We rent handling and spot-welding cells to car-body and metal shops. We need a floor-mounted six-axis robot arm for the fleet, worked by our own cabinets and treated roughly by changing crews.

1. Carry 110 kg, centred at the tool face, out to 2,236 mm at the wrist centre. For lighter, longer tools, the wrist must hold load moments of 650 N m in roll and bend and 250 N m in twist.
2. Travel and speed: turn ±180°, 170°/s; shoulder −90° to +155°, 140°/s; elbow −80° to +90°, 160°/s; roll ±360°, 230°/s; bend ±125°, 230°/s; twist ±360°, 350°/s.
3. Repeat a position within ±0.1 mm.
4. With the wrist straight, the last 900 mm must enter a 320 mm square opening, with no cable outside to snag.
5. Mass at most 700 kg, for our forklifts.
6. Turn, shoulder and elbow need hard stops within 5° past their travel.
7. Our floor plates take eight M20 bolts, at ±115 by ±200 and ±195 by ±160 mm from the turn axis, and two 16 mm dowels at (−175, −203) and (175, 203). Our tools take six M10 and two 10 mm dowels on a 125 mm circle, and a 50 mm centring bore.
8. The cabinet supplies 200 V servo power, 4 kW on average, through rectangular connectors of sizes 32 B and 10 B. Bring a 19-pin M23 connection and 3/8 inch air from base to elbow.
9. Protection: IP54, wrist IP67.
10. A battery change must not lose the axis zeros, and crews must be able to reset them on site. The wrist should run 10,000 h between overhauls at the moments in item 1.
11. 800 arms a year, at €32,000 each without cabinet.
12. The maker is a general machine builder with welding, sheet-metal, machining, gear-cutting and moulding shops. Its suppliers offer castings, forgings, heat treatment, coatings, electronics and drives.

The designer's answer:

**What the load asks of each axis**

1. *Full stretch sizes the shoulder.* 110 kg weighs 1,079 N. From shoulder to tool face is 870 + √(235² + 1,020²) + 200 = 2,117 mm, so the load asks 2,284 N m. The arm's own weight adds an estimated 2,500, about 4,800 N m in all. At the elbow the same sum gives about 2,100 N m.

2. *Long tools size the wrist.* Roll and bend must hold 650 N m, twist 250.

**Where the joints and motors go**

3. *A plain chain of joints, with the lower arm on one side.* A parallel link could move the elbow motor and reducer (19 + 30 kg) down to the shoulder. That saves 49 × 9.81 × 0.87 = 418 N m, under a tenth of the shoulder's 4,800, and costs another link and its bearings. I keep the chain. The shoulder axis stands 320 mm forward and 540 mm up, and wrist reach is 320 + 870 + 1,047 = 2,237 mm.

4. *Wrist motors behind the elbow.* The wrist is 285 mm wide over its grease plugs. A motor added beside it, 130 mm across, would not pass the 320 mm opening. Three 9 kg motors out there would also load the elbow with about 27 × 9.81 × 1.0 = 265 N m. Instead, three nested shafts run through the forearm, and no cable runs on past the elbow housing.

5. *The harness rises through a hollow turn axis.* Wound round the 420 mm rim, it would have to pay out 660 mm each way for 180°. Through the middle, a free loop of 1,050 mm only twists. The turn motor therefore stands 150 mm aside and drives a 34:116 gear pair.

**Torque and speed, axis by axis**

6. Bought cycloidal reducers carry each joint on their own preloaded bearings, which suits the repeatability asked. Motor torque at the joint is motor × ratio × 0.85.

| Axis | Needed, N m | Reducer, rated / peak | Motor gives | Motor rpm / limit |
|---|---|---|---|---|
| Turn | acceleration | 1,960 / 4,900 | 2,385 | 3,383 / 4,000 |
| Shoulder | 4,800 | 4,900 / 12,250 | 5,087 | 3,990 / 4,000 |
| Elbow | 2,100 | 2,200 / 5,400 | 2,229 | 3,760 / 4,000 |
| Roll | 650 | 750 / 1,800 | 832 | 4,523 / 5,000 |
| Bend | 650 | 750 / 1,800 | 832 | 4,600 / 5,000 |
| Twist | 250 | 400 / 1,000 | 578 | 4,937 / 5,000 |

   Bend and twist speeds include what roll and bend add to their shafts. For turn, the load at full stretch is 110 × 2.44² = 655 kg m². Allowing as much again for the arm, the peak torque gives about 3.7 rad/s².

7. *Two reducers are compromises.* The turn reducer's bearings permit 8,820 N m of tilt and see an estimated 6,000 at rest, so the controller holds the shoulder to 3 rad/s² at full load and reach. Of the 2,820 left, the load then takes 110 × 3 × 2.12 × 2.44 = about 1,700; the arm's share is still to be worked out, and the limit lowered if it exceeds the rest. The elbow has room only for the diameter of a 1,600 N m unit. Discs and cranks 1.4 times as wide bring it to 2,200, built to order.

**Iron near the floor, aluminium further out**

8. *Base, turning head and lower arm are ductile iron.* The lower arm is a closed, cored box, 188 mm wide at the waist and 85 deep. At the shoulder's peak torque it bends at about 50 MPa beside a core opening. Eighteen M12 at 100 mm radius hold it: 18 × 70 kN × 0.12 × 0.1 m = 15 kN m against 12.25.

9. *Elbow housing, forearm tube and wrist housing are A356-T6.* Iron with the same walls would weigh 2.7 times as much, where weight costs most torque. Even the elbow's full peak of 5,400 N m bends the tube's thinnest section at only 42 MPa. The wrist body stays iron, as its small head carries the bend joint on both sides.

10. *Sand casting suits 800 a year.* Patterns are cheap, and cores give the gear rooms and hollow beams. It asks for 2° of draft on most walls, 3 mm of stock on most machined faces, and round corners.

**Three drives through one forearm**

11. *The twist shaft needs a steady.* It is 15 mm thick and runs at up to 2,470 rpm. Over its free 875 mm it would whirl at about that speed. A bronze bush inside the bend shaft shortens the span to 670 mm and lifts this to about 4,000.

12. *The twist drive crosses the bend axis* by a mitre pair, three spur gears under the side cover and a second mitre pair. This leaves the fork free to bend ±125°. The first mitre gear's teeth overhang, so its two bearings stand 26 mm apart.

13. *Gears are 16MnCr5*, hobbed or milled, carburised and barrel-finished. Grinding the flanks would run quieter, but the price aim rules it out. Shims set the mitre gears.

**Stops, harness and resetting**

14. *Turn stop.* Two fixed lugs cannot allow a full 360°, as they take up angle themselves. A striker under the reducer's rim pushes a block along a slot in the deck until the slot ends, at about 182°. Shoulder and elbow have cast lugs that meet 16 mm polyurethane pads 2° past travel.

15. *Harness.* Loose PTFE-insulated wires, up to 16 mm² for the shoulder's 46 A, run with encoder cables, user cables and an air hose. Two cleats bound the twisting loop. Five rubber-lined clamps lead the harness along the arm, and acetal covers let it slide at shoulder and elbow.

16. *Zeros.* A board behind the connector plate has two battery sockets, so the new pack goes in before the old one comes out. Roll has a pointer and mark. Each other axis has two reamed holes for a pin gauge.

**Making**

- Castings: sand-cast, aluminium sent out for T6, then milled or turned, and painted.
- Roll adapter, wrist cover, cartridges, spacers, idler pin: turned.
- Tool flange: turned C45, with milled pockets for the reducer's screws.
- Long shafts: 42CrMo4, turned and ground; the two hollow ones are induction-hardened under their seals.
- Plates, brackets, saddles, connector box: laser-cut, and bent where needed.
- Clamp liners: moulded rubber. Gaskets: die-cut.
- Bought: motors with brake and encoder, reducers, bearings, seals, connectors, cleats, fasteners.

**Assembly and service**

1. Pan, cable tube, stop block and turn reducer onto the base; then centre gear, head and turn motor.
2. Shoulder reducer, shoulder motor, lower arm.
3. Elbow housing with its reducer and motor, hung on the arm.
4. Three shafts, innermost first; forearm tube; wrist motors; roll reducer and adapter.
5. Wrist, built on the bench and slid onto the splined shafts. It comes off the same way for overhaul.
6. Covers, connector box and harness; then grease, zeros and a loaded test.

The connector plate comes out 100 mm on service loops.

**Check against the brief**

1. Reach: met, 2,237 mm. Payload: not shown yet, as on estimated weights shoulder and elbow each have only about 100 N m to spare. At full stretch, 110 kg centred 100 mm ahead of the tool face uses that up. Both moments must be worked out from the drawn pieces' weights before release, and the arm lightened if either is over. Wrist moments: met, 750 and 400 N m.
2. Travel: met. Speeds: met by ratio; at full load and stretch, turn and shoulder each need about 0.8 s to reach their own.
3. Repeatability: to be tested.
4. Opening: met, 285 mm.
5. Mass: met, 625 kg estimated.
6. Stops: contact comes 2° past travel. The 5° then leaves the shoulder's pads 10.4 mm to give, but peak torque presses them with 12,250 / 0.199 = 62 kN, over 60 MPa on 44 × 22 mm. If that crushes them further, they need a larger face or a solid stop behind them. How far the pads give at full torque, and a stop at full speed, are to be tested.
7. Floor and tool faces: met, with eight 22 mm holes and two reamed 16 mm ones at the places asked; six M10 and two reamed 10 mm holes on 125 mm, and a 50 mm bore.
8. Connections: met, though the air hose narrows to a 6.5 mm bore. Three six-core user cables would leave one of the M23's 19 pins unwired, so one of the three has seven cores. It is hardly thicker, as the seventh core lies in the middle. Average power: to be tested.
9. IP54 and IP67: to be tested.
10. Zeros: kept through a battery change. Resetting all but roll needs a two-pin gauge, which is not part of the arm. Gauges to fit all five axes are delivered with every arm and counted in its price. The one for bend has a loose pin, as its two holes stand at right angles. The gauges are still to be drawn, which holds up the first delivery. Wrist life: not met yet. The twist drive's front bearing is estimated at 5,100 h at 400 N m and about half speed throughout, so 5,100 × (400 / 250)³ = 20,900 h at 250. The roll and bend reducers fall short: from the usual rating of 6,000 h at rated torque and 15 rpm, 650 N m at half speed (19 rpm) gives 6,000 × (750 / 650)^(10/3) × 15 / 19 = 7,600 h. Larger ones are needed, unless their supplier can show 10,000 h.
11. Price: not costed, so the €32,000 stays open until castings, reducers and motors are quoted. Sand castings, unground gear flanks, one motor type for three wrist axes and two equal cartridges serve it.

Other weak spots: the elbow reducer has a single source, the unground gears may be noisy, and the harness's twisting life needs a test.

design.py (build123d, millimetres) builds the pieces and their assembly, and ends with product, the parts list, where each made piece names the folder of its shop programs. Its other words: bodies: what moves as one, the first standing still; joins: how the copies of a body hold; joints: a tree, each at 0 in the pose drawn; stops: copies that meet at the end of a range; couples: gears, screws, belts and cables; followers: pushed along until they touch; order: each copy with the way it comes from, and how far; show: about six seconds of the product at work; stands: false if it is held, hung or bolted down; mounted: what a wall, door or bench holds; pushed: stays until it is moved on; carries: the load of its use; yearly: how many are made in a year; spec: the ratings, loads, sizes and flows of such a product; drives: what moves each axis; tools: tool points with their payload; harnesses: wires and cables with their ends, holds and runs, cut to length. Part 1 of 4:

FILE: design.py
"""Six-axis handling and spot-welding arm: 2236 mm reach, 110 kg payload. Axes S, L, U, R, B and T."""
import math
from collections import defaultdict
from functools import cache
from typing import NamedTuple

from build123d import *


# ---------------------------------------------------------------- kinds of feature
PITCH = {3: 0.5, 4: 0.7, 5: 0.8, 6: 1, 8: 1.25, 10: 1.5, 12: 1.75, 16: 2}
CLEARANCE = {3: 3.4, 4: 4.5, 5: 5.5, 6: 6.6, 8: 9, 10: 11, 12: 13.5, 16: 17.5}
SCREW_HEAD = {3: (5.5, 2.5), 4: (7, 3), 5: (8.5, 4), 6: (10, 5), 8: (13, 6), 10: (16, 8), 12: (18, 10), 16: (24, 14)}
COUNTERBORE = {4: 8, 5: 9.5, 6: 11, 8: 15, 10: 18, 12: 20, 16: 26}
WAYS = {"+X": (1, 0, 0), "-X": (-1, 0, 0), "+Y": (0, 1, 0), "-Y": (0, -1, 0), "+Z": (0, 0, 1), "-Z": (0, 0, -1)}
STOCK, LEAD_IN, EASY, SLIP, PRESS, TIGHT = 3, 0.5, 0.1, 0.04, 0.03, 0.015
JOURNAL, SLIDING = 0.011, 0.02  # ball bearings are bought with C3 clearance and are tight on one ring only: a k5 journal, and a G6 seat in which the outer ring slides
SHIM = 0.5  # one behind each mitre gear, chosen from 0.3 to 0.7 on assembly to set its contact and backlash
DRAFT, TO_FLOOR = 2, "ream to the floor"
PLUG_M, PLUG_PITCH, PLUG_DEPTH = 10, 1, 10
PLUG_BOSS, SPOT_STOCK = 22, 2
EDGE_BREAK, LAND_RUN_OUT = 0.5, 1
SLOT_PLAY = 1  # of a dowel along its slot, each way
RING_GROOVE, RING_CORNER = (2.8, 1.6), 2.9  # for O-rings of 2 mm cord: a groove's width and depth, or a corner's chamfer


def at(x, y, z, way="+Z"):
    """A face through that point, looking that way."""
    return Plane((x, y, z), x_dir=(0, 1, 0) if "X" in way else (1, 0, 0), z_dir=WAYS[way])


def polar(r, angle):
    return r * math.cos(math.radians(angle)), r * math.sin(math.radians(angle))


def ring(pcd, count, start=None):
    """Evenly spaced spots; they straddle the first axis unless start is given."""
    return [polar(pcd / 2, (180 / count if start is None else start) + k * 360 / count) for k in range(count)]


def triples(pcd, steps):
    """Three groups of spots, one on each post of a reducer's carrier."""
    return [polar(pcd / 2, post + step) for post in (60, 180, 300) for step in steps]


def grid(xs, ys):
    return [(x, y) for x in xs for y in ys]


def shifted(plane, x=0, y=0, z=0, turn=0):
    return Plane(plane.location * Pos(x, y, z) * Rot(0, 0, turn))


def flipped(plane, z=0):
    return Plane(plane.location * Pos(0, 0, z) * Rot(180, 0, 0))


def radial(plane, r, angle, z):
    """A face on a round body, looking outward, its first axis along the body."""
    return Plane(plane.location * Rot(0, 0, angle) * Plane((r, 0, z), x_dir=(0, 0, 1), z_dir=(1, 0, 0)).location)


class Pad(NamedTuple):
    """A machined flat: round (size is its diameter, hole the opening in it) or oblong."""
    plane: Plane
    size: float | tuple
    hole: float = 0
    stock: float = STOCK


class Seat(NamedTuple):
    """A machined bore with a lead-in; cored is the opening before it is cut."""
    plane: Plane
    d: float
    depth: float
    cored: float = 0
    lead_in: float = LEAD_IN


class Rim(NamedTuple):
    """The broken outer edge of a machined flat."""
    plane: Plane


class Mouths(NamedTuple):
    """The broken edges of counterbores or spot faces, where they meet a face."""
    plane: Plane
    spots: list
    d: float


class Slot(NamedTuple):
    """A milled slot with round ends, along the plane's first axis."""
    plane: Plane
    width: float
    length: float
    depth: float


class Holes(NamedTuple):
    """Equal holes: through, blind, flat, ream, ream to the floor, tap or tap through."""
    plane: Plane
    spots: list
    d: float
    depth: float
    kind: str = "through"
    pitch: float = 0


class Bolts(NamedTuple):
    """A screwed joint. The plane is the joint face and looks toward the heads, which bear grip above it."""
    plane: Plane
    spots: list
    m: int
    grip: float
    length: int

    def on(self, plane):
        return self._replace(plane=Plane(plane.location * self.plane.location))

    def tapped(self, through=0):
        depth = through or math.ceil(self.length - self.grip + 2 * PITCH[self.m])
        return Holes(self.plane, self.spots, self.m, depth, "tap through" if through else "tap", PITCH[self.m])

    def cleared(self):
        return Holes(self.plane.offset(self.grip), self.spots, CLEARANCE[self.m], self.grip)

    def sunk(self, depth):
        return Holes(self.plane.offset(self.grip + depth), self.spots, COUNTERBORE[self.m], depth, "flat")


class Dowels(NamedTuple):
    """Pins that clock a joint, half their length on each side of the plane: pressed into one piece, and a sliding fit in the other."""
    plane: Plane
    spots: list
    d: int

    def on(self, plane):
        return self._replace(plane=Plane(plane.location * self.plane.location))

    def behind(self, kind="ream"):
        return Holes(self.plane, self.spots, self.d, self.d + 0.5, kind)

    def before(self, kind="ream"):
        return self.mirrored().behind(kind)

    def mirrored(self):
        return self._replace(plane=flipped(self.plane), spots=[(x, -y) for x, y in self.spots])

    def first(self):
        return self._replace(spots=self.spots[:1])

    def slot(self):
        """The last pin's seat behind the plane. It points at the spigot or first pin, which centres the joint, so that this pin only clocks it"""
        (x0, y0), (x, y) = [*CENTRE, *self.spots][-2:]
        return Slot(shifted(self.plane, x, y, turn=math.degrees(math.atan2(y - y0, x - x0))), self.d, self.d + 2 * SLOT_PLAY, self.behind().depth)


class Lug(NamedTuple):
    """A cast stop between two angles about a joint's axis, whose plane halves the buffers. Its faces stand back by a buffer's thickness, if it carries one."""
    axis: Plane
    r: float
    angles: tuple
    root: float
    back: float = 0

    def face(self, side):
        return Plane(self.axis.location * Rot(0, 0, self.angles[side > 0]) * Pos(self.r, -side * self.back) * Rot(side * (DRAFT - 90), 0, 0))


class Reducer(NamedTuple):
    """A bought cycloidal reducer; z runs from the carrier's output face into the unit."""
    carrier: float
    body: float
    flange: float
    case: tuple
    rim: tuple
    length: float
    bore: float
    seal_z: tuple
    face_seal: float
    case_bolts: Bolts
    carrier_bolts: Bolts
    dowel: Dowels
    ratio: int
    crank_pcd: float = 0
    sun: float = 50


class Motor(NamedTuple):
    """A bought servo motor; z runs from the flange face along the shaft."""
    frame: float
    plate: float
    body: float
    pilot: float
    pcd: float
    m: int
    shaft: float
    reach: float
    key: float
    stator: float
    brake: float
    encoder: tuple
    round_brake: float = 0

    @property
    def bolts(self):
        return Bolts(flipped(Plane.XY), ring(self.pcd, 4), self.m, self.plate, 35 if self.m == 12 else 25)


class Gear(NamedTuple):
    module: float
    teeth: int
    width: float

    @property
    def pitch_d(self):
        return self.module * self.teeth

    @property
    def tip_d(self):
        return self.module * (self.teeth + 2)

    @property
    def hub_bore(self):
        """Of a hub that slides on these teeth as a spline."""
        return self.module * (self.teeth - 2)


def grease_port(plane, depth, proud=STOCK, face=18):
    """Spot face, thread and passage for a grease plug."""
    return [Holes(plane.offset(proud), CENTRE, face, proud, "flat"), Holes(plane, CENTRE, PLUG_M, PLUG_DEPTH, "tap", PLUG_PITCH),
            Holes(plane, CENTRE, 5, depth, "blind")]


def boss_port(plane, depth):
    """A grease port in a small cast boss, whose whole top is faced."""
    return grease_port(plane, depth, SPOT_STOCK, PLUG_BOSS + 2)


def zero_hole(plane, depth=8):
    """One of the two reamed holes across a joint, which a two-pin gauge enters only at the axis's zero"""
    return Holes(plane, CENTRE, 6, depth, TO_FLOOR)


XY, CENTRE = Plane.XY, [(0, 0)]
ALONG_X, ALONG_Y, SIDE = at(0, 0, 0, "+X"), at(0, 0, 0, "+Y"), at(0, 0, 0, "-Y")

# ---------------------------------------------------------------- axes and pose
SHOULDER_X, SHOULDER_Z, ARM_LENGTH, ELBOW_OFFSET, FOREARM_LENGTH, FLANGE_X = 320, 540, 870, 235, 1020, 200
POSE = {"S": 0, "L": -43, "U": -13, "R": 0, "B": -58, "T": 0}
RANGE = {"S": (-180, 180), "L": (-90, 155), "U": (-80, 90), "R": (-360, 360), "B": (-125, 125), "T": (-360, 360)}
FLOOR = Location()
ARM = Pos(SHOULDER_X, 0, SHOULDER_Z) * Rot(0, POSE["L"], 0)
FORE = ARM * Pos(0, 0, ARM_LENGTH) * Rot(0, -POSE["U"], 0) * Pos(0, 0, ELBOW_OFFSET)
ROLL = FORE * Pos(FOREARM_LENGTH, 0, 0)
HAND = ROLL * Rot(0, -POSE["B"], 0)

# ---------------------------------------------------------------- motors, reducers and gears
# Motor flanges and shafts are standard sizes; body lengths and the reducers' sizes and bolt circles are estimates for their class
S_MOTOR = Motor(180, 18, 166, 114.3, 200, 12, 35, 79, 10, 130, 45, (90, 38))
L_MOTOR = S_MOTOR._replace(stator=120, brake=40, round_brake=130)
U_MOTOR = S_MOTOR._replace(stator=90, brake=32)
W_MOTOR = Motor(130, 12, 120, 110, 145, 8, 22, 58, 6, 100, 36, (76, 34))
PILOT_HEIGHT, SHAFT_SHOULDER = 6, 10
S_RED = Reducer(260, 290, 350, (9, 85), (40, 75), 90, 92, (80,), 224,
                Bolts(XY.offset(75), [s for k, s in enumerate(ring(326, 24)) if k not in (0, 1, 9, 12, 21, 22, 23)], 12, 28, 50),
                Bolts(XY, triples(196, (-17, 0, 17)), 16, 73, 95), Dowels(XY, [(98, 0)], 8), 35, 184, 122)
L_RED = Reducer(250, 284, 325, (6, 103), (60, 85), 105, 52, (93,), 172, Bolts(XY.offset(85), ring(305, 24), 10, 48, 65),
                Bolts(flipped(XY), triples(200, (-35, -21, -7, 7, 21, 35)), 12, 17, 35), Dowels(XY, [(100, 0)], 8), 171, 124)
# The elbow leaves room for the diameter of a 1600 N m unit only; discs and cranks 1.4 times as wide give 2200 N m
U_RED = Reducer(180, 204, 240, (6, 118), (60, 82), 120, 52, (87,), 112, Bolts(flipped(XY, 82), ring(222, 20, 0), 10, 22, 40),
                Bolts(flipped(XY), triples(140, (-30, -10, 10, 30)), 12, 15, 30), Dowels(XY, [polar(70, 12)], 8), 141, 108)
R_RED = Reducer(130, 150, 190, (5, 66), (10, 28), 66, 58.1, (34,), 77, Bolts(flipped(XY, 28), ring(172, 16), 8, 18, 35),
                Bolts(flipped(XY), ring(104, 12), 8, 21, 35), Dowels(XY, [(52, 0)], 6), 59)
B_RED = Reducer(120, 150, 186, (6, 62), (40, 55), 64, 40.1, (34, 58.2), 112, Bolts(XY.offset(40), ring(172, 20), 6, 23, 35),
                Bolts(XY, ring(97, 12), 8, 55, 65), Dowels(XY, [(48, 0)], 6), 59)
T_RED = Reducer(104, 126, 156, (5, 43), (20, 32), 43, 28.1, (38,), 47, Bolts(flipped(XY, 32), ring(142, 12), 6, 12, 25),
                Bolts(flipped(XY), triples(78, (-24, 0, 24)), 8, 7, 20), Dowels(XY, [(39, 0)], 6), 41)
S_PINION, CENTRE_GEAR = Gear(2, 34, 24), Gear(2, 116, 24)
W_PINION, W_WHEEL = Gear(1.5, 40, 16), Gear(1.5, 80, 14)
SPUR, IDLER = Gear(1.5, 34, 12), Gear(1.5, 38, 12)
B_BEVEL, T_BEVEL = Gear(3, 24, 11), Gear(2.5, 16, 8)
BACKLASH, SPLINE_PLAY = 0.05, 0.02
CENTRE_BACKLASH, WHEEL_BACKLASH, IDLER_BACKLASH = 0.15, 0.15, 0.1  # the larger gear of each spur pair is hobbed thinner, as both grow in the quench
SMALL_KEY, LARGE_KEY = (5, 5, 25, 3), (8, 5, 22, 2.5)  # DIN 6885, the large one in the low form: width, height, length, depth in the shaft
SHIMS = {15: 20, 25: 30, 55: 62, 71: 79}
WASHERS = {6: (22, 2), 8: (28, 3), 12: (44, 4)}  # DIN 440
PLAIN_WASHERS = {6: (6.4, 12, 1.6), 8: (8.4, 16, 1.6), 10: (10.5, 20, 2)}  # ISO 7089, 300 HV
BEARINGS = {"6002": (15, 32, 9), "6201": (12, 32, 10), "6804": (20, 32, 7), "6805": (25, 37, 7), "6905": (25, 42, 9), "6006": (30, 55, 13),
            "6809": (45, 58, 7), "6911": (55, 80, 13), "6912": (60, 85, 13), "6814": (70, 90, 10), "6822": (110, 140, 16)}
LIP_SEALS = {"Head": (90, 110, 12), "Roll shaft": (45, 62, 8), "Inner": (30, 40, 7), "Bend shaft": (30, 47, 7), "Wrist": (70, 85, 8)}

# ---------------------------------------------------------------- harness clamps
LINER_D, LINER_BORE, LINER_LENGTH, LINER_LIP = 86, 27, 76, 92  # the bore grips the bare wires
SLEEVE_D, CUFF = 72, LINER_LENGTH / 2 + 2
SADDLE_T, SADDLE_WIDTH, SADDLE_SPAN = 3, 44, 136
CLAMP_PLATE, CLAMP_PLATE_Y = (138, 102, 6), 27
SADDLE_BOLTS = Bolts(XY.offset(CLAMP_PLATE[2]), grid((-59, 59), (-11, 11)), 5, SADDLE_T, 8)
CLAMP_BOLTS = Bolts(XY, grid((-48, 48), (62,)), 8, CLAMP_PLATE[2], 16)
RIM_CLAMP_BOLTS = CLAMP_BOLTS._replace(spots=grid((-48,), (38, 62)))

# ---------------------------------------------------------------- stops of shoulder and elbow
BUFFER, BUFFER_BOLTS = (44, 22, 16), Bolts(XY, grid((-13, 13), (0,)), 5, 3, 14)
LUG_HALF, LUG_TIP, OVERRUN = 28, 12, 2
STOP_AT = {axis: (low - OVERRUN, high + OVERRUN) for axis, (low, high) in RANGE.items()}

# ---------------------------------------------------------------- base
FOOT, FOOT_T, DECK_Z, DECK_UNDER, DUCT_X, DUCT_HALF = 232, 30, 215, 175, -300, 125
FLOOR_HOLES = grid((-115, 115), (-200, 200)) + grid((-195, 195), (-160, 160))  # for M20 floor bolts, which belong to the site and are left off
FLOOR_DOWELS, SPOT_FACE_D, SPOT_FACE_Z = [(-175, -203), (175, 203)], 40, 27
S_AT = at(0, 0, DECK_Z - 5)
TUBE_FLANGE = (100, 6)
BOX_Z = 111
GASKET_T, GASKET_GAP = 2, 1.6
# The harness's cleat, and the door in the duct's far wall through which it is closed
CLEAT_AT, CLEAT, CLEAT_BORE = shifted(at(-233, -70, BOX_Z, "+Y"), turn=90), (96, 30, 30), 35
CLEAT_BOLTS = Bolts(CLEAT_AT, grid((-35, 35), (0,)), 8, 2 * CLEAT[2], 70)
DUCT_WALL = [(DUCT_HALF + 3, -STOCK), (DUCT_HALF - 2, 213)]
WALL_LEAN = math.degrees(math.atan2(DUCT_WALL[0][0] - DUCT_WALL[1][0], DUCT_WALL[1][1] + STOCK))
DOOR_AT = Plane(Pos(CLEAT_AT.origin.X - 2, *DUCT_WALL[0]) * Rot(WALL_LEAN, 0, 0) * at(0, 0, BOX_Z + STOCK, "+Y").location)
DOOR, DOOR_WINDOW, DOOR_T = (94, 154, 8), (70, 110, 10), 3
DOOR_BOLTS = Bolts(XY, grid((-30, 30), (-67, 67)), 5, GASKET_GAP + DOOR_T, 14)
BOX_BOLTS = Bolts(at(DUCT_X, 0, BOX_Z, "-X"), grid((-106, 106), (-60, 60)), 6, 2.5, 12)
# Holes that hold the casting down while it is milled; the carrier covers them, outside its seal
DECK_HOLDS = Holes(at(0, 0, DECK_Z + STOCK), [polar(122, a + b) for a in (0, 120, 240) for b in (-20, 20)], 8, DECK_Z + STOCK - DECK_UNDER)
DOWEL_HOLES = Holes(at(0, 0, FOOT_T), FLOOR_DOWELS, 16, FOOT_T + 1, "ream")
DUCT_BLANKS = Bolts(at(-284, 0, 216), grid((0,), (-104, 104)), 12, 0, 16)
BASE_EARTH = Bolts(at(-175, 203, FOOT_T), CENTRE, 8, PLAIN_WASHERS[8][2], 12)  # for the site's earth conductor
PAN_D, PAN_TONGUE, PAN_T = 348, (-260, -100, -98, 98, 14), 3
PAN_BOLTS = Bolts(at(0, 0, 11, "-Z"), ring(330, 4), 6, PAN_T, 12)
# Old grease leaves the S reducer at its lowest point, through the carrier and the deck
DRAIN, DRAIN_PORT = Holes(S_AT, [(0, 74)], 9, 19, "blind"), radial(XY, 189, 90, 195)
# The stop of S lets it pass 180 degrees: a striker under the reducer's rim drives a block along a slot in the deck, until the slot ends
S_STOP_R, STOP_SLOT, STOP_BLOCK, BLOCK_ARC = 162, (24, 14), (23.5, 48.5), 10  # slot and block: width and height
STRIKER, STRIKER_ARC = (149, 176, 20), 28  # inner and outer radius, thickness
STRIKER_BOLTS = Bolts(XY, [ring(326, 24)[k] for k in (-2, -1, 0, 1)], 12, STRIKER[2], 35)
BLOCK_TRAVEL = round(STRIKER_ARC + BLOCK_ARC + math.degrees(STOP_BLOCK[0] / 2 / S_STOP_R) + OVERRUN)
BLOCK_LINE, SLOT_LINE = ([polar(S_STOP_R, 180 + side * arc) for side in (-1, 0, 1)] for arc in (BLOCK_ARC, BLOCK_ARC + BLOCK_TRAVEL))
S_ZERO = 70
BASE_HOLES = [DECK_HOLDS, DOWEL_HOLES, PAN_BOLTS.tapped(), BASE_EARTH.tapped(), DUCT_BLANKS.tapped(), CLEAT_BOLTS.tapped(), BOX_BOLTS.tapped(),
              DOOR_BOLTS.on(DOOR_AT).tapped(), Holes(DRAIN_PORT, CENTRE, DRAIN.d, DRAIN_PORT.origin.Y - DRAIN.spots[0][1] + 5, "blind"),
              grease_port(DRAIN_PORT, 0)[1], zero_hole(radial(XY, 186, S_ZERO, 197.5))]
DRAIN_FLAT = Pad(shifted(DRAIN_PORT, turn=90), (60, 50))
BASE_CUTS = [
    Pad(at(-34, 0, 0, "-Z"), (540, 470)),
    Pad(at(0, 0, DECK_Z), 380, 78), Seat(at(0, 0, DECK_Z), S_RED.carrier, 5, 78), Seat(S_AT, *TUBE_FLANGE, 78),
    Seat(S_AT.offset(-TUBE_FLANGE[1]), 88, 30, 78), S_RED.carrier_bolts.on(S_AT).tapped(), S_RED.dowel.on(S_AT).slot(), DRAIN,
    Holes(at(0, 0, SPOT_FACE_Z + STOCK), FLOOR_HOLES, SPOT_FACE_D, STOCK, "flat"), Holes(flipped(XY), FLOOR_HOLES, 22, FOOT_T),
    Mouths(at(0, 0, FOOT_T), FLOOR_HOLES, SPOT_FACE_D), Rim(at(0, 0, DECK_Z))]
SOLE_RIM = Rim(flipped(XY))

# ---------------------------------------------------------------- turning head
CAP_Z, PEDESTAL_Z, PEDESTAL_ANGLE = 392, 440, 165
S_CENTRES = (S_PINION.pitch_d + CENTRE_GEAR.pitch_d) / 2
PEDESTAL = shifted(at(*polar(S_CENTRES, PEDESTAL_ANGLE), 0), turn=PEDESTAL_ANGLE - 90)
S_MOTOR_AT = flipped(PEDESTAL, PEDESTAL_Z)
S_SEAT, SKIRT = flipped(S_AT, S_RED.rim[1]), at(0, 0, 228, "-Z")
# Two of the case's screws have their heads in the pinion's grease; an O-ring round each seals the joint face
WET_SCREWS = [(x, -y) for x, y in S_RED.case_bolts.spots if math.dist((x, y), polar(S_CENTRES, PEDESTAL_ANGLE)) < S_MOTOR.pilot / 2]
SCREW_SEALS = Holes(S_SEAT, WET_SCREWS, 18, RING_GROOVE[1], "flat")
L_FACE_Y, L_MOTOR_Y, L_BACK_Y = -180, -28, -35
L_AXIS = at(SHOULDER_X, 0, SHOULDER_Z, "+Y")
L_AT, L_MOTOR_AT = L_AXIS.offset(L_FACE_Y), shifted(flipped(L_AXIS, L_MOTOR_Y), turn=180)
L_SEAT = flipped(L_AT, L_RED.rim[1])
RIM_CLAMP = radial(XY, 194, -101, 340)
REAR_CLAMP = radial(XY, S_CENTRES + 95, PEDESTAL_ANGLE, 350)
DOGS = [radial(XY, 216, angle, 250) for angle in (-69, -126)]
DOG_BOLTS = Bolts(XY, grid((-8, 10), (0,)), 6, 6, 16)
L_STOP_R, L_STOP_Y, L_LUG = 199, -109, (16, 26)
L_STRIKES = 90 - STOP_AT["L"][1] - L_LUG[1], 90 - STOP_AT["L"][0] + L_LUG[1]
L_STOPS = {side: Lug(flipped(L_AXIS, L_STOP_Y), L_STOP_R, sorted((angle, angle - side * 23)), 45, BUFFER[2]) for side, angle in zip((1, -1), L_STRIKES)}
# A plate with a grommet shuts the hollow axis and keeps the lip seal in; it turns with the head, like the cleat above it
LID_AT, LID_T = shifted(XY, z=CAP_Z, turn=PEDESTAL_ANGLE - 90), 3
LID = [(x, side * y, -8) for side in (1, -1) for x, y in [(88, 48), (30, 58), (-30, 58), (-82, 14)][::side]]
LID_BOLT = Bolts(XY, [(-70, 0)], 6, LID_T, 12)
TIE_R, TIE_T, TOP_CLEAT_Z = 50, 5, 45
TIE_AT = shifted(LID_AT, TIE_R, 0, LID_T)
TIE_BOLTS = Bolts(XY.offset(-LID_T), grid((26,), (-28, 28)), 6, LID_T + TIE_T, 16)
TOP_CLEAT_BOLTS = Bolts(at(0, 0, TOP_CLEAT_Z, "-X"), CLEAT_BOLTS.spots, 8, TIE_R + CLEAT[2], 90)
L_ZERO = 45
EYE = (323, 730)
NECK_POCKET = [(146, 324, -10), (200, 324, -8), (204, 284, -10), (228, 286, -12), (312, 356, -10), (214, 392, -60), (146, 436, -10)]
HEAD_PORTS = [(radial(PEDESTAL, 92 - SPOT_STOCK, 180, 395), 45), (shifted(L_AXIS, 0, -105, L_MOTOR_Y - 1), 45)]
CAP_BLANKS = Bolts(at(0, 0, CAP_Z - 2), [polar(112, a) for a in (-115, -80, 18, 88)], 8, 0, 12)  # they close the casting's holding-down holes
CAP_HOLDS = CAP_BLANKS.tapped(20)
HEAD_HOLES = [CAP_HOLDS, RIM_CLAMP_BOLTS.on(RIM_CLAMP).tapped(), CLAMP_BOLTS.on(REAR_CLAMP).tapped(), *(DOG_BOLTS.on(p).tapped() for p in DOGS),
              S_MOTOR.bolts.on(S_MOTOR_AT).tapped(), L_MOTOR.bolts.on(L_MOTOR_AT).tapped(),
              *(BUFFER_BOLTS.on(lug.face(side)).tapped() for side, lug in L_STOPS.items()),
              zero_hole(radial(XY, 209, S_ZERO, 242)), zero_hole(radial(L_AXIS, 165.5, L_ZERO, -82))]
L_BACK_HOLES = [(x, down) for x, down in L_RED.case_bolts.spots if down < 100]  # the others open in the neck
HEAD_CUTS = [
    Pad(SKIRT, 424, S_RED.flange, 6), Seat(SKIRT, S_RED.flange + 6, 54, S_RED.flange),
    Pad(S_SEAT, S_RED.flange + 6, 280), Seat(S_SEAT, S_RED.body, 17, 248), SCREW_SEALS,
    Pad(at(0, 0, 362, "-Z"), 170, 128), Seat(at(0, 0, 362, "-Z"), 140 + SLIP, 14, 92, 1), Seat(at(0, 0, 376, "-Z"), 128, 1.5, 92, 0),
    Pad(LID_AT, (190, 120)), Seat(at(0, 0, CAP_Z), 110, 12, 92), TIE_BOLTS.on(TIE_AT).tapped(), LID_BOLT.on(LID_AT).tapped(),
    Pad(PEDESTAL.offset(PEDESTAL_Z), 256, 100), Seat(PEDESTAL.offset(PEDESTAL_Z), S_MOTOR.pilot, 8, 104),
    S_RED.case_bolts.on(S_AT).sunk(130), S_RED.case_bolts.on(S_AT).cleared(),
    Pad(L_SEAT, 338, 274), Seat(L_SEAT, L_RED.body, 22, 274),
    Pad(L_AXIS.offset(L_MOTOR_Y), 249, 104), Seat(L_AXIS.offset(L_MOTOR_Y), L_MOTOR.pilot, 8, 104),
    L_RED.case_bolts.on(L_AT).sunk(110), L_RED.case_bolts.on(L_AT).cleared(), Holes(at(EYE[0], -36, EYE[1], "+Y"), CENTRE, 18, 22),
    *grease_port(*HEAD_PORTS[0], SPOT_STOCK), *grease_port(*HEAD_PORTS[1]), Mouths(L_AXIS.offset(L_BACK_Y), L_BACK_HOLES, COUNTERBORE[L_RED.case_bolts.m]),
    *map(Rim, (SKIRT, PEDESTAL.offset(PEDESTAL_Z), L_SEAT, L_AXIS.offset(L_MOTOR_Y)))]

# ---------------------------------------------------------------- lower arm
ARM_OUTER, ARM_PARTING, ARM_INNER, ARM_WALL = 210, 145, 125, 13  # from the robot's middle plane
ARM_WAIST, ARM_WAIST_Z, ARM_SWEEP = 94, 480, 1500
ARM_OUTLINE = [(0, 0, 138), (ARM_WAIST + ARM_SWEEP, ARM_WAIST_Z, -ARM_SWEEP), (0, ARM_LENGTH, 122), (-ARM_WAIST - ARM_SWEEP, ARM_WAIST_Z, -ARM_SWEEP)]
ARM_WINDOWS = [(-17, 300), (-17, 606)]  # core openings on the inner side
ARM_THICKENING = [(1 - ARM_INNER - ARM_WALL, 640), (-154, 664, -20), (-154, 750), (0, 750), (0, 640)]  # of the inner wall, under the elbow's stop
ARM_PEGS = [(-150, 210), (-135, 685)]
ARM_SCALLOPS = [polar(175, angle) for angle in (0, -58, -122, 180)]
U_FACE_Y, U_STOP_R, U_STOP_Y, U_LUG, U_ZERO = -182, 160, -90, (4, 22), -135
ARM_LUGS = [*(Lug(ALONG_Y.offset(L_STOP_Y), L_STOP_R, sorted(side * a - 90 for a in L_LUG), 26) for side in (-1, 1)),
            Lug(at(0, U_STOP_Y, ARM_LENGTH, "+Y"), U_STOP_R, sorted(90 - a for a in U_LUG), 42)]
ARM_FACE = SIDE.offset(ARM_OUTER)
L_IN_ARM, U_IN_ARM = shifted(ALONG_Y, z=L_FACE_Y, turn=60), shifted(at(0, U_FACE_Y, ARM_LENGTH, "+Y"), turn=30)
ARM_CLAMPS = [shifted(shifted(ARM_FACE, x, z, turn=turn), 0, -CLAMP_BOLTS.spots[0][1]) for (x, z), turn in zip(ARM_WINDOWS, (0, 180))]
COVER_T, COVER_BUSH, POST_LENGTH, GUARD_T = 6, 9, 88, 4
COVER_GRIP = COVER_T + PLAIN_WASHERS[6][2]
SHOULDER_COVER_BOLTS = Bolts(ARM_FACE, [(62, 79), (16, -40), (-100, 0)], 6, COVER_GRIP, 16)
ELBOW_COVER_BOLTS = Bolts(shifted(ARM_FACE, 0, ARM_LENGTH), ring(150, 3, -30), 6, COVER_GRIP, 16)
GUARD_BOLTS = Bolts(ARM_FACE, [(26, 120), (44, 66)], 8, COVER_T + POST_LENGTH + GUARD_T, 110)
ARM_PORT_AT = (-8, -47)
ARM_PORT, ARM_VENT = shifted(ARM_FACE, *ARM_PORT_AT, -4), shifted(ARM_FACE, 34, ARM_LENGTH, -10.5)
ARM_CLAMP_TAPS = CLAMP_BOLTS._replace(plane=ARM_FACE, spots=[(x + dx, z) for x, z in ARM_WINDOWS for dx, _ in CLAMP_BOLTS.spots]).tapped(ARM_WALL)
GATE_FLAT = Pad(at(0, -144, -164.5, "-Z"), (70, 54))
ARM_ZEROS = [zero_hole(radial(ALONG_Y, 165.5, L_ZERO, -132)), zero_hole(radial(at(0, 0, ARM_LENGTH, "+Y"), 121.5, U_ZERO, -159))]
ARM_CUTS = [
    Pad(ALONG_Y.offset(-122), 338, 280), Seat(ALONG_Y.offset(-122), L_RED.body + 6, 50, L_RED.body - 4), Pad(L_IN_ARM.offset(5), L_RED.body + 6, 236),
    Seat(L_IN_ARM.offset(5), L_RED.carrier, 5, 150),
    Pad(U_IN_ARM.offset(48), 248, 200, 9), Seat(U_IN_ARM.offset(48), U_RED.body + 6, 40, U_RED.body - 4), Pad(U_IN_ARM.offset(5), U_RED.body + 6, 166),
    Seat(U_IN_ARM.offset(5), U_RED.carrier, 5, 90),
    L_RED.carrier_bolts.on(L_IN_ARM).sunk(13), L_RED.carrier_bolts.on(L_IN_ARM).cleared(),
    U_RED.carrier_bolts.on(U_IN_ARM).sunk(13), U_RED.carrier_bolts.on(U_IN_ARM).cleared(),
    L_RED.dowel.on(L_IN_ARM).slot(), U_RED.dowel.on(U_IN_ARM).slot(), SHOULDER_COVER_BOLTS.tapped(), ELBOW_COVER_BOLTS.tapped(), GUARD_BOLTS.tapped(),
    GATE_FLAT, *grease_port(ARM_PORT, 27, 4), *grease_port(ARM_VENT, 20, 10.5)]

# ---------------------------------------------------------------- elbow housing and forearm
MOTOR_X, WALL_X, TUBE_X, BELL_X, ADAPTER_X, NECK_X = 62, 84, 195, 666, 690, 745
W_CENTRES = (W_PINION.pitch_d + W_WHEEL.pitch_d) / 2
W_ANGLE = {"T": 90, "B": 210, "R": 330}
WHEEL_X = {"T": 88, "B": 114, "R": 140}
W_MOTOR_AT = {axis: shifted(ALONG_X, *polar(W_CENTRES, angle), MOTOR_X) for axis, angle in W_ANGLE.items()}
# Gear box sections: x, half width, bottom, shoulder height, half width at the top, top, corner radius
GEAR_BOX = [(MOTOR_X - STOCK, 147, -104, 34, 74, 160, 24), (100, 147, -114, 34, 72, 156, 30), (145, 138, -113, 36, 66, 132, 46), (184, 108, -104, 40, 52, 108, 70)]
GEAR_ROOM = [(WALL_X, 135, -102, 28, 62, 144, 24), (110, 134, -102, 28, 62, 138, 28), (145, 126, -101, 30, 56, 118, 38), (168, 110, -96, 32, 48, 102, 52)]
HORN = [(63, -70, -20), (62, -310, -20), (118, -304, -50), (194, -200, -190), (193, -70, -20)]
HORN_POCKET, HORN_FILLET = [(20, -130), (20, -350), (108, -350), (108, -280, -30), (174, -195, -120), (174, -130, -16)], 12
HORN_WELL = [(112, -147, 15), (144, -176, 15), (144, -147, 15)]  # cored where the horn is thickest and least stressed
HORN_Y, HORN_BLEND = (-62, 46), [(26, -117), (64, -127, -10), (64, -95), (90, -95), (90, -150), (26, -150)]
U_AXIS = at(0, 0, -ELBOW_OFFSET, "+Y")
U_MOTOR_Y = U_FACE_Y + U_RED.length + 46
U_AT, U_MOTOR_AT = U_AXIS.offset(U_FACE_Y), shifted(flipped(U_AXIS, U_MOTOR_Y), turn=180)
U_SEAT = flipped(U_AT, U_RED.rim[1])
U_STRIKES = U_LUG[1] - 90 - STOP_AT["U"][0], U_LUG[0] + 270 - STOP_AT["U"][1]
U_STOPS = {side: Lug(flipped(U_AXIS, U_STOP_Y), U_STOP_R, sorted((angle, angle - side * 27)), 46, BUFFER[2]) for side, angle in zip((-1, 1), U_STRIKES)}
TUBE_SPIGOT, TUBE_FLANGE_D, TUBE_FLANGE_T, BELL_D = 170, 236, 19, 188
TUBE_BOLTS = Bolts(ALONG_X.offset(TUBE_X), ring(210, 12), 10, TUBE_FLANGE_T + PLAIN_WASHERS[10][2], 40)
TUBE_DOWEL = Dowels(TUBE_BOLTS.plane, [(0, 105)], 8)
BRACKET_FACE = SIDE.offset(160)
BRACKET_BOLTS = Bolts(BRACKET_FACE, [(164, -42), (164, 30)], 8, CLAMP_PLATE[2], 20)
ELBOW_CLAMP = shifted(BRACKET_FACE, 12, 27, turn=-27)
PORTAL_AT = at(173, 0, 124)
PORTAL_WIDTH, PORTAL_HEIGHT, PORTAL_DEPTH, PORTAL_FOOT, PORTAL_T = 132, 76, 32, 28, 5
PORTAL_BOLTS = Bolts(XY, grid((0,), (-84, 84)), 8, PORTAL_T, 20)
PORTAL_PAD, PORTAL_TAPS = Pad(shifted(PORTAL_AT, turn=90), (220, 40), stock=6), PORTAL_BOLTS.on(PORTAL_AT).tapped()
ELBOW_PORTS = [*((at(125, 146, z, "+Y"), 22) for z in (-58, -5)), (radial(U_AXIS, 127, 135, U_MOTOR_Y - 36), 44)]
ELBOW_HOLES = [PORTAL_TAPS, *(BUFFER_BOLTS.on(lug.face(side)).tapped() for side, lug in U_STOPS.items()), zero_hole(radial(U_AXIS, 123, U_ZERO, -82))]
ELBOW_CUTS = [
    Pad(U_SEAT, 256, 194), Seat(U_SEAT, U_RED.body, U_RED.length - U_RED.rim[1] + 3, 168), U_RED.case_bolts.on(U_AT).tapped(),
    *(Pad(shifted(BRACKET_FACE, *s), 40) for s in BRACKET_BOLTS.spots), BRACKET_BOLTS.tapped(),
    Pad(U_AXIS.offset(U_MOTOR_Y), 238, 104), Seat(U_AXIS.offset(U_MOTOR_Y), U_MOTOR.pilot, 8, 104), U_MOTOR.bolts.on(U_MOTOR_AT).tapped(),
    Pad(TUBE_BOLTS.plane, 290, 160), Seat(TUBE_BOLTS.plane, TUBE_SPIGOT, 27, 162, RING_CORNER), TUBE_BOLTS.tapped()._replace(depth=21.5), TUBE_DOWEL.behind(),
    Seat(ALONG_X.offset(WALL_X), 32 + SLIDING, 9), Holes(ALONG_X.offset(WALL_X - 9), CENTRE, 26, 2, "flat"),
    Pad(at(MOTOR_X, 0, 28, "-X"), (300, 274)),
    *(cut for p in W_MOTOR_AT.values() for cut in (Seat(flipped(p), W_MOTOR.pilot, 8, 84), W_MOTOR.bolts.on(p).tapped())),
    PORTAL_PAD, *(cut for port in ELBOW_PORTS[:2] for cut in grease_port(*port)), *boss_port(*ELBOW_PORTS[2]),
    *map(Rim, (U_SEAT, U_AXIS.offset(U_MOTOR_Y), TUBE_BOLTS.plane, flipped(ALONG_X, MOTOR_X)))]
R_AT = flipped(ALONG_X, BELL_X + R_RED.rim[1])
MARK, MARK_BOLTS = (38, 22, 2), Bolts(XY, grid((-11, 11), (0,)), 4, 2, 6)
POINTER = [(-19, -11, -2), (15, -11, -2), (21, -4), (48, -4, -1), (48, 4, -1), (21, 4), (15, 11, -2), (-19, 11, -2)]
MARKS = [radial(ALONG_X, 96, 180, 642), radial(ALONG_X, 76, 180, 712)]
ADAPTER_PORT, TUBE_VENT = radial(ALONG_X, 76, 240, 712), radial(ALONG_X, 96, 0, 621)
NECK_BORE, NECK_BOLTS = 80, Bolts(ALONG_X.offset(NECK_X), ring(134, 16), 8, 14, 30)
NECK_DOWEL = Dowels(NECK_BOLTS.plane, [(0, 67)], 6)
END_FLOAT = 0.3  # of the three wheels between housing and tube; the shafts' front ends slide freely
SEAL_PLATE_D, SEAL_PLATE_X = 130, (602, 614)  # the wall that keeps the grease at the roll reducer
# Turned profiles: diameter, place along the axis, then a chamfer (a radius, if negative)
TUBE_SKIN = [(0, 182), (176, 182), (176, 192), (TUBE_FLANGE_D, 192), (TUBE_FLANGE_D, 216, -2), (162, 222, -12), (158, 392, -3), (145, 396, -3), (143, 598, -20),
             (186, 624, -14), (BELL_D, BELL_X + STOCK), (0, BELL_X + STOCK)]
TUBE_ROOM = [(0, 170), (52, 170), (52, 214), (138, 216, -14), (136, 380, -30), (123, 400, -30), (121, 614, -10), (143, 629), (143, 690), (0, 690)]
TUBE_REAR = [(240, TUBE_X), (TUBE_SPIGOT - EASY, TUBE_X), (TUBE_SPIGOT - EASY, 185, 1), (85 + SLIDING, 185, 1), (85 + SLIDING, 198 + END_FLOAT),
             (76, 198 + END_FLOAT), (76, 201), (62, 201, LEAD_IN), (62, 210), (50, 210)]
TUBE_LAND = (188, 240, TUBE_X + TUBE_FLANGE_T, 6)  # under the screw heads: inside, outside, place, width
TUBE_FRONT = [(192, BELL_X), (R_RED.body, BELL_X, 1), (R_RED.body, 626), (138, 626), (138, SEAL_PLATE_X[1] + 1), (SEAL_PLATE_D, SEAL_PLATE_X[1] + 1, 1),
              (SEAL_PLATE_D, SEAL_PLATE_X[0]), (116, SEAL_PLATE_X[0])]
SEAL_PLATE = [(48, SEAL_PLATE_X[0], 1), (SEAL_PLATE_D + 0.08, SEAL_PLATE_X[0], 1), (SEAL_PLATE_D + 0.08, SEAL_PLATE_X[1], LEAD_IN), (62, SEAL_PLATE_X[1], LEAD_IN),
              (62, SEAL_PLATE_X[0] + 3), (48, SEAL_PLATE_X[0] + 3)]
ADAPTER = [(34, 694), (R_RED.carrier, 694), (R_RED.carrier, ADAPTER_X, LEAD_IN), (154, ADAPTER_X, 1), (154, NECK_X, 1), (NECK_BORE - EASY, NECK_X), (NECK_BORE - EASY, 752, 1),
           (55 + SLIDING, 752, LEAD_IN), (55 + SLIDING, 737), (47, 737, LEAD_IN), (47, 729), (34, 729)]
# Hard washers spread the full preload of the carrier's screws over the aluminium
ADAPTER_BOLTS, WASHER_SEAT = R_RED.carrier_bolts._replace(grip=R_RED.carrier_bolts.grip + PLAIN_WASHERS[8][2]), PLAIN_WASHERS[8][1] + 1
ADAPTER_CUTS = [R_RED.carrier_bolts.on(R_AT).sunk(30)._replace(d=WASHER_SEAT), R_RED.carrier_bolts.on(R_AT).cleared(), R_RED.dowel.on(R_AT).slot(), NECK_BOLTS.tapped(),
                NECK_DOWEL.behind(), Pad(MARKS[1], (70, 40), stock=1), MARK_BOLTS.on(MARKS[1]).tapped(), *grease_port(ADAPTER_PORT, 60, 1)]

# ---------------------------------------------------------------- wrist, about its centre
NECK_END, NECK_D, NECK_FLANGE_D, HEAD_Y, CHEEK_Y, BARREL_X = NECK_X - FOREARM_LENGTH, 100, 154, 51, 78, 152
TRANSFER_X = 102
IDLER_AT = (TRANSFER_X / 2, math.sqrt(((SPUR.pitch_d + IDLER.pitch_d) / 2) ** 2 - (TRANSFER_X / 2) ** 2))
B_AT, T_AT = SIDE.offset(58), flipped(ALONG_X, BARREL_X + T_RED.rim[1])
TRANSFER_AXIS, IDLER_AXIS, CHEEK = shifted(ALONG_Y, TRANSFER_X), shifted(ALONG_Y, *IDLER_AT), ALONG_Y.offset(CHEEK_Y)
CARTRIDGE_BOLTS = Bolts(XY.offset(HEAD_Y), ring(56, 4), 5, 22, 30)
IDLER_BOLT = Bolts(XY.offset(CHEEK_Y - 5), CENTRE, 6, 25, 35)
CHEEK_OUTLINE = [(0, 0, 62), (125, -32, 24), (125, 32, 24)]
SIDE_ROOM = [(0, 0, 41), (TRANSFER_X, 0, 39), (*IDLER_AT, 33)]
SIDE_COVER_HEIGHT, SIDE_CROWN, SIDE_CROWN_HEIGHT = 33, [(0, 0, 23), (TRANSFER_X, 0, 23)], 47
SIDE_DOWELS = Dowels(CHEEK, [(-53, 0), (62, -50)], 6)
SIDE_BOLTS = Bolts(CHEEK, [polar(53, a) for a in (90, 150, 210, 270)] + grid((90,), (-49, 49)) + grid((134,), (-40, 40)), 5, 20, 30)
NECK_TURNED = [(160, NECK_END), (NECK_BORE, NECK_END, RING_CORNER), (NECK_BORE, -46), (77, -46), (77, -24.5), (68, -24.5)]
NECK_LAND = (118, 158, NECK_END + NECK_BOLTS.grip, 6)
WRIST_BODY_CUTS = [
    Pad(B_AT.offset(4), 144, 70), Seat(B_AT.offset(4), B_RED.carrier, 4, 70), Seat(B_AT, 80, 34, 70), B_RED.carrier_bolts.on(B_AT).tapped(), B_RED.dowel.on(B_AT).slot(),
    Pad(ALONG_Y.offset(HEAD_Y), 104, 38), Seat(ALONG_Y.offset(HEAD_Y), 46, 25, 38), CARTRIDGE_BOLTS.on(ALONG_Y).tapped(),
    Holes(flipped(ALONG_X, NECK_END), NECK_BOLTS.spots, CLEARANCE[8], NECK_BOLTS.grip), NECK_DOWEL.on(at(-FOREARM_LENGTH, 0, 0)).before(),
    Rim(B_AT.offset(4)), Rim(ALONG_Y.offset(HEAD_Y))]
NECK_RIMS = [Rim(flipped(ALONG_X, NECK_END)), Rim(ALONG_X.offset(NECK_LAND[2]))]
NECK_ZERO = zero_hole(at(-131, -NECK_D / 2, 0, "-Y"), 5)
# Wrist housing sections: x, the two sides, half height, fullness
HOUSING_ROWS = [(8, -94, 74, 90, 3.6), (55, -92, 75, 84, 3), (100, -83, 76, 78, 2.3), (140, -75, 75, 75, 2)]
HOUSING_VENT, SIDE_PORT = at(124, 18, -78, "-Z"), shifted(CHEEK, TRANSFER_X / 2, 0, SIDE_CROWN_HEIGHT)
T_ZERO = 60
HOUSING_HOLES = [zero_hole(radial(SIDE, 93, 180, 80)), zero_hole(radial(ALONG_X, 78, T_ZERO, 145))]
LIP_CHAMFER = 3  # it clears the second cartridge's lip, so that the cartridge seats on its inner shoulder alone
HOUSING_CUTS = [
    Pad(shifted(CHEEK, 45), (224, 130)), Seat(CHEEK, 90 + SLIDING, 10, 76), Seat(CHEEK.offset(-10), 85, 10, 76),
    Seat(TRANSFER_AXIS.offset(CHEEK_Y), 70.2, CHEEK_Y - HEAD_Y, 38, LIP_CHAMFER), Seat(TRANSFER_AXIS.offset(HEAD_Y), 46, 42, 38),
    CARTRIDGE_BOLTS.on(TRANSFER_AXIS).tapped(), Seat(IDLER_AXIS.offset(CHEEK_Y), 10, 5), IDLER_BOLT.on(IDLER_AXIS).tapped(), SIDE_BOLTS.tapped(), SIDE_DOWELS.behind(),
    Pad(B_AT.offset(B_RED.rim[0]), 196, 140), Seat(B_AT.offset(B_RED.rim[0]), B_RED.body, 35, 142), B_RED.case_bolts.on(B_AT).tapped(),
    Pad(ALONG_X.offset(BARREL_X), 164, 116), Seat(ALONG_X.offset(BARREL_X), T_RED.body, 12, 50), T_RED.case_bolts.on(T_AT).tapped(), *boss_port(HOUSING_VENT, 66),
    Rim(B_AT.offset(B_RED.rim[0])), Rim(ALONG_X.offset(BARREL_X))]
INPUT_BEARING = (40, 52, 67, 7)  # bore, outside, place and width
WRIST_COVER = [(0, 77), (46, 77), (46, 74), (INPUT_BEARING[1] - TIGHT, 74), (INPUT_BEARING[1] - TIGHT, 66, LEAD_IN), (B_RED.body, 66), (B_RED.body, 55, LEAD_IN),
               (186, 55, 0.5), (186, 68, 1.5), (136, 82), (0, 82)]
COVER_PORT = shifted(XY, -6, 15, 82)
COVER_PULLS = Holes(XY.offset(COVER_PORT.origin.Z), ring(108, 2, 117), 6, 8, "tap", PITCH[6])  # for the handles that draw the cover off its O-ring
WRIST_COVER_CUTS = [B_RED.case_bolts.sunk(12), COVER_PULLS, B_RED.case_bolts.cleared()._replace(depth=8), Holes(COVER_PORT, CENTRE, PLUG_M, 5, "tap through", PLUG_PITCH)]
FLANGE_T, FLANGE_POCKET = 16, 9
TOOL_FLANGE = [(0, 0), (T_RED.carrier, 0), (T_RED.carrier, -4, LEAD_IN), (150, -4, 1), (150, FLANGE_T, 1.5), (50, FLANGE_T, 1), (50, 8), (0, 8)]
TOOL_FLANGE_CUTS = [Holes(XY.offset(FLANGE_T), ring(125, 6), 10, FLANGE_T + 4, "tap through", PITCH[10]), Holes(XY.offset(FLANGE_T), ring(125, 2, 0), 10, 10, "ream"),
                    Holes(XY.offset(FLANGE_T - FLANGE_POCKET), T_RED.carrier_bolts.spots, CLEARANCE[8], FLANGE_T - FLANGE_POCKET), T_RED.dowel.on(flipped(XY)).slot()]
FLANGE_SLOT = 18
FLANGE_HOLES = [zero_hole(radial(XY, 75, T_ZERO, 6))]
TUBE_CUTS = [R_RED.case_bolts.on(R_AT).tapped(), Holes(flipped(TUBE_BOLTS.plane), TUBE_BOLTS.spots, CLEARANCE[10], TUBE_FLANGE_T), TUBE_DOWEL.before(TO_FLOOR),
             MARK_BOLTS.on(MARKS[0]).tapped()]
TUBE_PORT = boss_port(TUBE_VENT, 30)
TUBE_RIMS = [Rim(flipped(TUBE_BOLTS.plane)), Rim(ALONG_X.offset(TUBE_LAND[2])), Rim(ALONG_X.offset(BELL_X))]
SIDE_COVER_CUTS = [Pad(flipped(shifted(CHEEK, 44)), (224, 134)), SIDE_BOLTS.sunk(SIDE_COVER_HEIGHT - SIDE_BOLTS.grip), SIDE_BOLTS.cleared(),
                   Rim(flipped(CHEEK)), SIDE_DOWELS.first().before(), SIDE_DOWELS.mirrored().slot(),
                   Holes(SIDE_PORT.offset(SPOT_STOCK), CENTRE, PLUG_BOSS + 2, SPOT_STOCK, "flat"), Holes(SIDE_PORT, CENTRE, PLUG_M, 5, "tap through", PLUG_PITCH)]


# ---------------------------------------------------------------- gears and shafts
def mitre_cone(gear):
    """A mitre gear's rim, its apex at the origin: front face, inner tip, outer tip, back face."""
    inner = 1 - gear.width * math.sqrt(2) / gear.pitch_d
    corner = lambda height, k: (k * (gear.pitch_d + height * gear.module * math.sqrt(2)), k * (gear.pitch_d / 2 - height * gear.module / math.sqrt(2)))
    return [corner(-1.7, inner), corner(1, inner), corner(1, 1), corner(-1.9, 1)]


def pinion_blank(gear, motor, teeth_z, hub):
    end = max(teeth_z + gear.width, motor.reach + 1)
    nose = [(hub, teeth_z + gear.width), (hub, end, LEAD_IN)] if end > teeth_z + gear.width else []
    return [(motor.shaft, SHAFT_SHOULDER, LEAD_IN), (hub, SHAFT_SHOULDER, LEAD_IN), (hub, teeth_z), (gear.tip_d, teeth_z, LEAD_IN),
            (gear.tip_d, teeth_z + gear.width, LEAD_IN), *nose, (motor.shaft, end, LEAD_IN)]


def wheel_rim(axis, hub, front_hub):
    x = WHEEL_X[axis]
    return [(hub, x), (W_WHEEL.tip_d, x, LEAD_IN), (W_WHEEL.tip_d, x + W_WHEEL.width, LEAD_IN), (front_hub, x + W_WHEEL.width)]


CENTRE_GEAR_Z = 332
CENTRE_GEAR_BLANK = [(94, 2, LEAD_IN), (160, 2), (160, 0, LEAD_IN), (CENTRE_GEAR.tip_d, 0, 1), (CENTRE_GEAR.tip_d, CENTRE_GEAR.width, 1), (118, CENTRE_GEAR.width),
                     (118, 28), (110 + TIGHT, 28), (110 + TIGHT, 44, 1), (94, 44, LEAD_IN)]
CENTRE_GEAR_BOLTS = Bolts(XY.offset(2), ring(140, 6), 8, 13, 25)
CENTRE_GEAR_CUTS = [CENTRE_GEAR_BOLTS.sunk(9), CENTRE_GEAR_BOLTS.cleared()]
PINION_Z = {"S": PEDESTAL_Z - CENTRE_GEAR_Z - S_PINION.width, **{axis: x - 1 - MOTOR_X for axis, x in WHEEL_X.items()}}
PINIONS = {"S": (S_PINION, S_MOTOR, PINION_Z["S"], 52), **{axis: (W_PINION, W_MOTOR, PINION_Z[axis], 36) for axis in WHEEL_X}}

WHEELS = {"T": [(15, WALL_X, LEAD_IN), (24, WALL_X), *wheel_rim("T", 24, 28), (28, 112), (25 + JOURNAL, 112), (25 + JOURNAL, 119, LEAD_IN), (15, 119, LEAD_IN)],
          "B": [(30, 119), (37 + SLIDING, 119), (37 + SLIDING, 112, LEAD_IN), (48, 112), *wheel_rim("B", 48, 48), (48, 140), (45 + JOURNAL, 140),
                (45 + JOURNAL, 147, LEAD_IN), (30, 147, LEAD_IN)],
          "R": [(45, 149), (52, 149), (52, 147), (58 + SLIDING, 147), (58 + SLIDING, WHEEL_X["R"], LEAD_IN), *wheel_rim("R", 0, 66)[1:], (66, 185), (60 + JOURNAL, 185),
                (60 + JOURNAL, 198, LEAD_IN), (45, 198, LEAD_IN)]}
# Long shafts: diameter, bore, rear end, end of the pressed seat (short of the wheel's bearing, which it must not swell), front end, key, places of the keys
SHAFTS = {"T": (15, 0, 75, 106, FOREARM_LENGTH - 18, SMALL_KEY, (101,)),
          "B": (30, 20, 121, 135, FOREARM_LENGTH - 68, LARGE_KEY, (135,)),
          "R": (45, 36, 149, 178, 686, LARGE_KEY, (170, 660))}
# The wrist slides onto involute splines; behind each is a neck for the hob: diameter, length
SPLINES, SPLINE_NECKS = {"T": Gear(0.6, 23, 18), "B": Gear(1, 28, 28)}, {"T": (12, 10), "B": (25.3, 12)}
# A bush deep in the bend shaft keeps the twist shaft from whirling; a mandrel with a collar presses it in, through a relief
STEADY, STEADY_DEPTH = (15, 21, 10), 170
STEADY_SEAT = Holes(XY.offset(SHAFTS["B"][4]), CENTRE, STEADY[1], STEADY_DEPTH, "ream")
STEADY_RELIEF = STEADY_SEAT._replace(d=STEADY[1] + 0.5, depth=STEADY_DEPTH - STEADY[2] - 2, kind="blind")
FRONT_SEATS = {"B": (STEADY[1], STEADY_DEPTH), "R": LIP_SEALS["Inner"][1:]}
FRONT_CUTS = {"B": [STEADY_RELIEF, STEADY_SEAT], "R": [Seat(XY.offset(SHAFTS["R"][4]), *FRONT_SEATS["R"])]}
# Each hollow shaft is induction-hardened to 55 HRC from its first lip seal to its last, then straightened and ground
SEAL_TRACKS = {"B": (675, 740), "R": (195, 620)}
B_CONE, T_CONE = mitre_cone(B_BEVEL), mitre_cone(T_BEVEL)
B_FRONT, B_BACK, T_FRONT, T_BACK = B_CONE[0][1], B_CONE[-1][1], T_CONE[0][1], T_CONE[-1][1]
# The twist drive bevel's teeth overhang, so its bearings stand well apart in the bend drive bevel: a 6905 at the nose locates it, a 6804 on the tail floats
NOSE_Z, TAIL_Z = 31, 58
NOSE_END, TAIL_END = NOSE_Z + BEARINGS["6905"][2], TAIL_Z + BEARINGS["6804"][2]
B_DRIVE_BEVEL = [(SPLINES["B"].hub_bore, TAIL_END + 2), (32 + SLIDING, TAIL_END + 2), (32 + SLIDING, TAIL_Z - 2, 1), (38, TAIL_Z - 2), (38, NOSE_END),
                 (42 + SLIDING, NOSE_END), (42 + SLIDING, B_FRONT, LEAD_IN), *B_CONE, (61, B_BACK), (61, 46 - SHIM),
                 (55 + JOURNAL, 46 - SHIM), (55 + JOURNAL, 84, LEAD_IN), (SPLINES["B"].hub_bore, 84, 2.5)]
T_DRIVE_BEVEL = [(SPLINES["T"].hub_bore, T_FRONT, LEAD_IN), *T_CONE, (28, T_BACK), (28, NOSE_Z - SHIM), (25 + JOURNAL, NOSE_Z - SHIM),
                 (25 + JOURNAL, NOSE_END + 1, LEAD_IN), (23, NOSE_END + 1), (23, TAIL_Z), (20 + JOURNAL, TAIL_Z), (20 + JOURNAL, TAIL_END, LEAD_IN),
                 (16, TAIL_END, LEAD_IN), (16, 45), (SPLINES["T"].hub_bore, 43)]
B_INPUT_BEVEL = [(0, B_FRONT), *B_CONE, (34, B_BACK), (34, 62 - SHIM), (25 - SLIP, 62 - SHIM), (25 - SLIP, 115, LEAD_IN), (0, 115)]
T_INPUT_BEVEL = [(0, T_FRONT), *T_CONE, (22, T_BACK), (22, 39 - SHIM), (15 - SLIDING, 39 - SHIM), (15 - SLIDING, 69, LEAD_IN), (0, 69)]
CROSS_END = 109
CROSS_SHAFT = [(0, T_FRONT), *T_CONE, (20, T_BACK), (20, 30 - SHIM), (15 + JOURNAL, 30 - SHIM), (15 + JOURNAL, CROSS_END, LEAD_IN), (0, CROSS_END)]
# Bevel gears on a shank: blank, teeth, key, place of the key, end screw
BEVEL_SHAFTS = {"Bend input bevel": (B_INPUT_BEVEL, B_BEVEL, LARGE_KEY, 82, Bolts(XY.offset(115), CENTRE, 8, 4, 16)),
                "Twist input bevel": (T_INPUT_BEVEL, T_BEVEL, SMALL_KEY, 54, Bolts(XY.offset(69), CENTRE, 6, 3, 12)),
                "Cross shaft": (CROSS_SHAFT, T_BEVEL, SMALL_KEY, 95, Bolts(XY.offset(CROSS_END), CENTRE, 6, 3, 12))}
SPUR_Y = 84
SPUR_BLANK = [(15, 81, LEAD_IN), (23, 81), (23, SPUR_Y), (SPUR.tip_d, SPUR_Y, LEAD_IN), (SPUR.tip_d, SPUR_Y + SPUR.width, LEAD_IN), (28, SPUR_Y + SPUR.width),
              (28, CROSS_END + 1, LEAD_IN), (15, CROSS_END + 1, LEAD_IN)]
IDLER_BLANK = [(27, SPUR_Y), (IDLER.tip_d, SPUR_Y, LEAD_IN), (IDLER.tip_d, SPUR_Y + IDLER.width, LEAD_IN), (32 - TIGHT, SPUR_Y + IDLER.width, LEAD_IN),
               (32 - TIGHT, 86), (27, 86)]
IDLER_PIN = [(6.6, 73.5), (10 - SLIP, 73.5, LEAD_IN), (10 - SLIP, CHEEK_Y), (22, CHEEK_Y), (22, 83), (17, 83), (17, 86), (12 - SLIDING, 86),
             (12 - SLIDING, 95.5, LEAD_IN), (6.6, 95.5)]
SEAL_LEAD_IN = [(66, HEAD_Y), (70 - SLIP, HEAD_Y + 5)]  # DIN 3760, for the wrist seal's lip
CARTRIDGE = [(27, 39), (32 + SLIDING, 39), (32 + SLIDING, 30, LEAD_IN), (46 - SLIP, 30, 1), (46 - SLIP, HEAD_Y), *SEAL_LEAD_IN, (70 - SLIP, 67), (70 + TIGHT, 68),
             (70 + TIGHT, CHEEK_Y), (75, CHEEK_Y), (75, 81, LEAD_IN), (32 + SLIDING, 81, LEAD_IN), (32 + SLIDING, 72 - EASY), (27, 72 - EASY)]
# The end screw's pull passes from one inner ring to the other through this sleeve, which is a little longer than the land between the outer rings
INNER_SPACER = [(15.2, 39), (20, 39, 0.3), (20, 72, 0.3), (15.2, 72)]
CARTRIDGE_CUTS = [CARTRIDGE_BOLTS.sunk(8), CARTRIDGE_BOLTS.cleared()]
# A shim, chosen from 0.1 to 0.9 once the spacer's depth is measured, fills the room to the adapter's spigot and leaves the bearings under 0.05 of float
SPACER_REAR = NECK_END + 7 + SHIM
SPACER = [(71, SPACER_REAR, LEAD_IN), (NECK_BORE - 1, SPACER_REAR, LEAD_IN), (NECK_BORE - 1, -72, LEAD_IN), (71, -72, LEAD_IN)]
CABLE_TUBE = [(84, 0, 1.5), (TUBE_FLANGE[0] + 0.05, 0, RING_CORNER), (TUBE_FLANGE[0] + 0.05, TUBE_FLANGE[1] - EASY), (90, TUBE_FLANGE[1] - EASY), (90, 187, 1), (84, 187, 1)]
GROMMET, LID_HOLE = (CLEAT_BORE + 1, 84.6, 12), 84  # it turns with the harness, which hangs free in the tube below

# ---------------------------------------------------------------- covers, guards and brackets
SHOULDER_COVER = [(0, 0, 121), (62, 186, 6), (-62, 186, 6)]
ELBOW_COVER_D, PORT_HOLE = 202, 22
GUARD = [(-122, 124, -6), (-116, 58, -50), (-46, -2, -70), (56, 14, -26), (52, 144, -26), (-2, 144, -20), (-4, 88, -14), (-92, 128, -10)]
POSTS = {"Thick post": 48, "Slim post": 22}
THICK_POST = [(CLEARANCE[8], 0), (POSTS["Thick post"], 0, 1), (POSTS["Thick post"], POST_LENGTH, 1), (CLEARANCE[8], POST_LENGTH)]
DOG = (-28, 34, -16, 16, 5)  # for an optional overrun switch, which is not fitted
BRACKET = [(178, -60, -6), (178, 84, -4), (212, 84, -4), (212, 108, -4), (140, 124, -6), (140, 60, -6), (98, 60, -8), (-14, 112, -6), (-64, 32, -6), (62, -32, -8), (78, -60, -6)]
BRACKET_WINDOW = (88, 146, -40, 40, 10)
PORTAL = [(side * x, z) for side in (-1, 1) for x, z in [(PORTAL_WIDTH / 2 + PORTAL_FOOT + 4, PORTAL_T / 2), ((PORTAL_WIDTH - PORTAL_T) / 2, PORTAL_T / 2),
                                                        ((PORTAL_WIDTH - PORTAL_T) / 2, PORTAL_HEIGHT - PORTAL_T / 2)][::-side]]
OUTLET_TAB, OUTLETS = (-92, 36, 66), {"User socket": (-72, 51), "Air coupling": (-36, 51)}  # on the portal's far leg
TIE_BRACKET, TIE_WIDTH = [(38, TIE_T / 2), (TIE_T / 2, TIE_T / 2), (TIE_T / 2, TOP_CLEAT_Z + 13)], CLEAT[0]
LINER_Z = CLAMP_PLATE[2] + LINER_D / 2 - 0.5
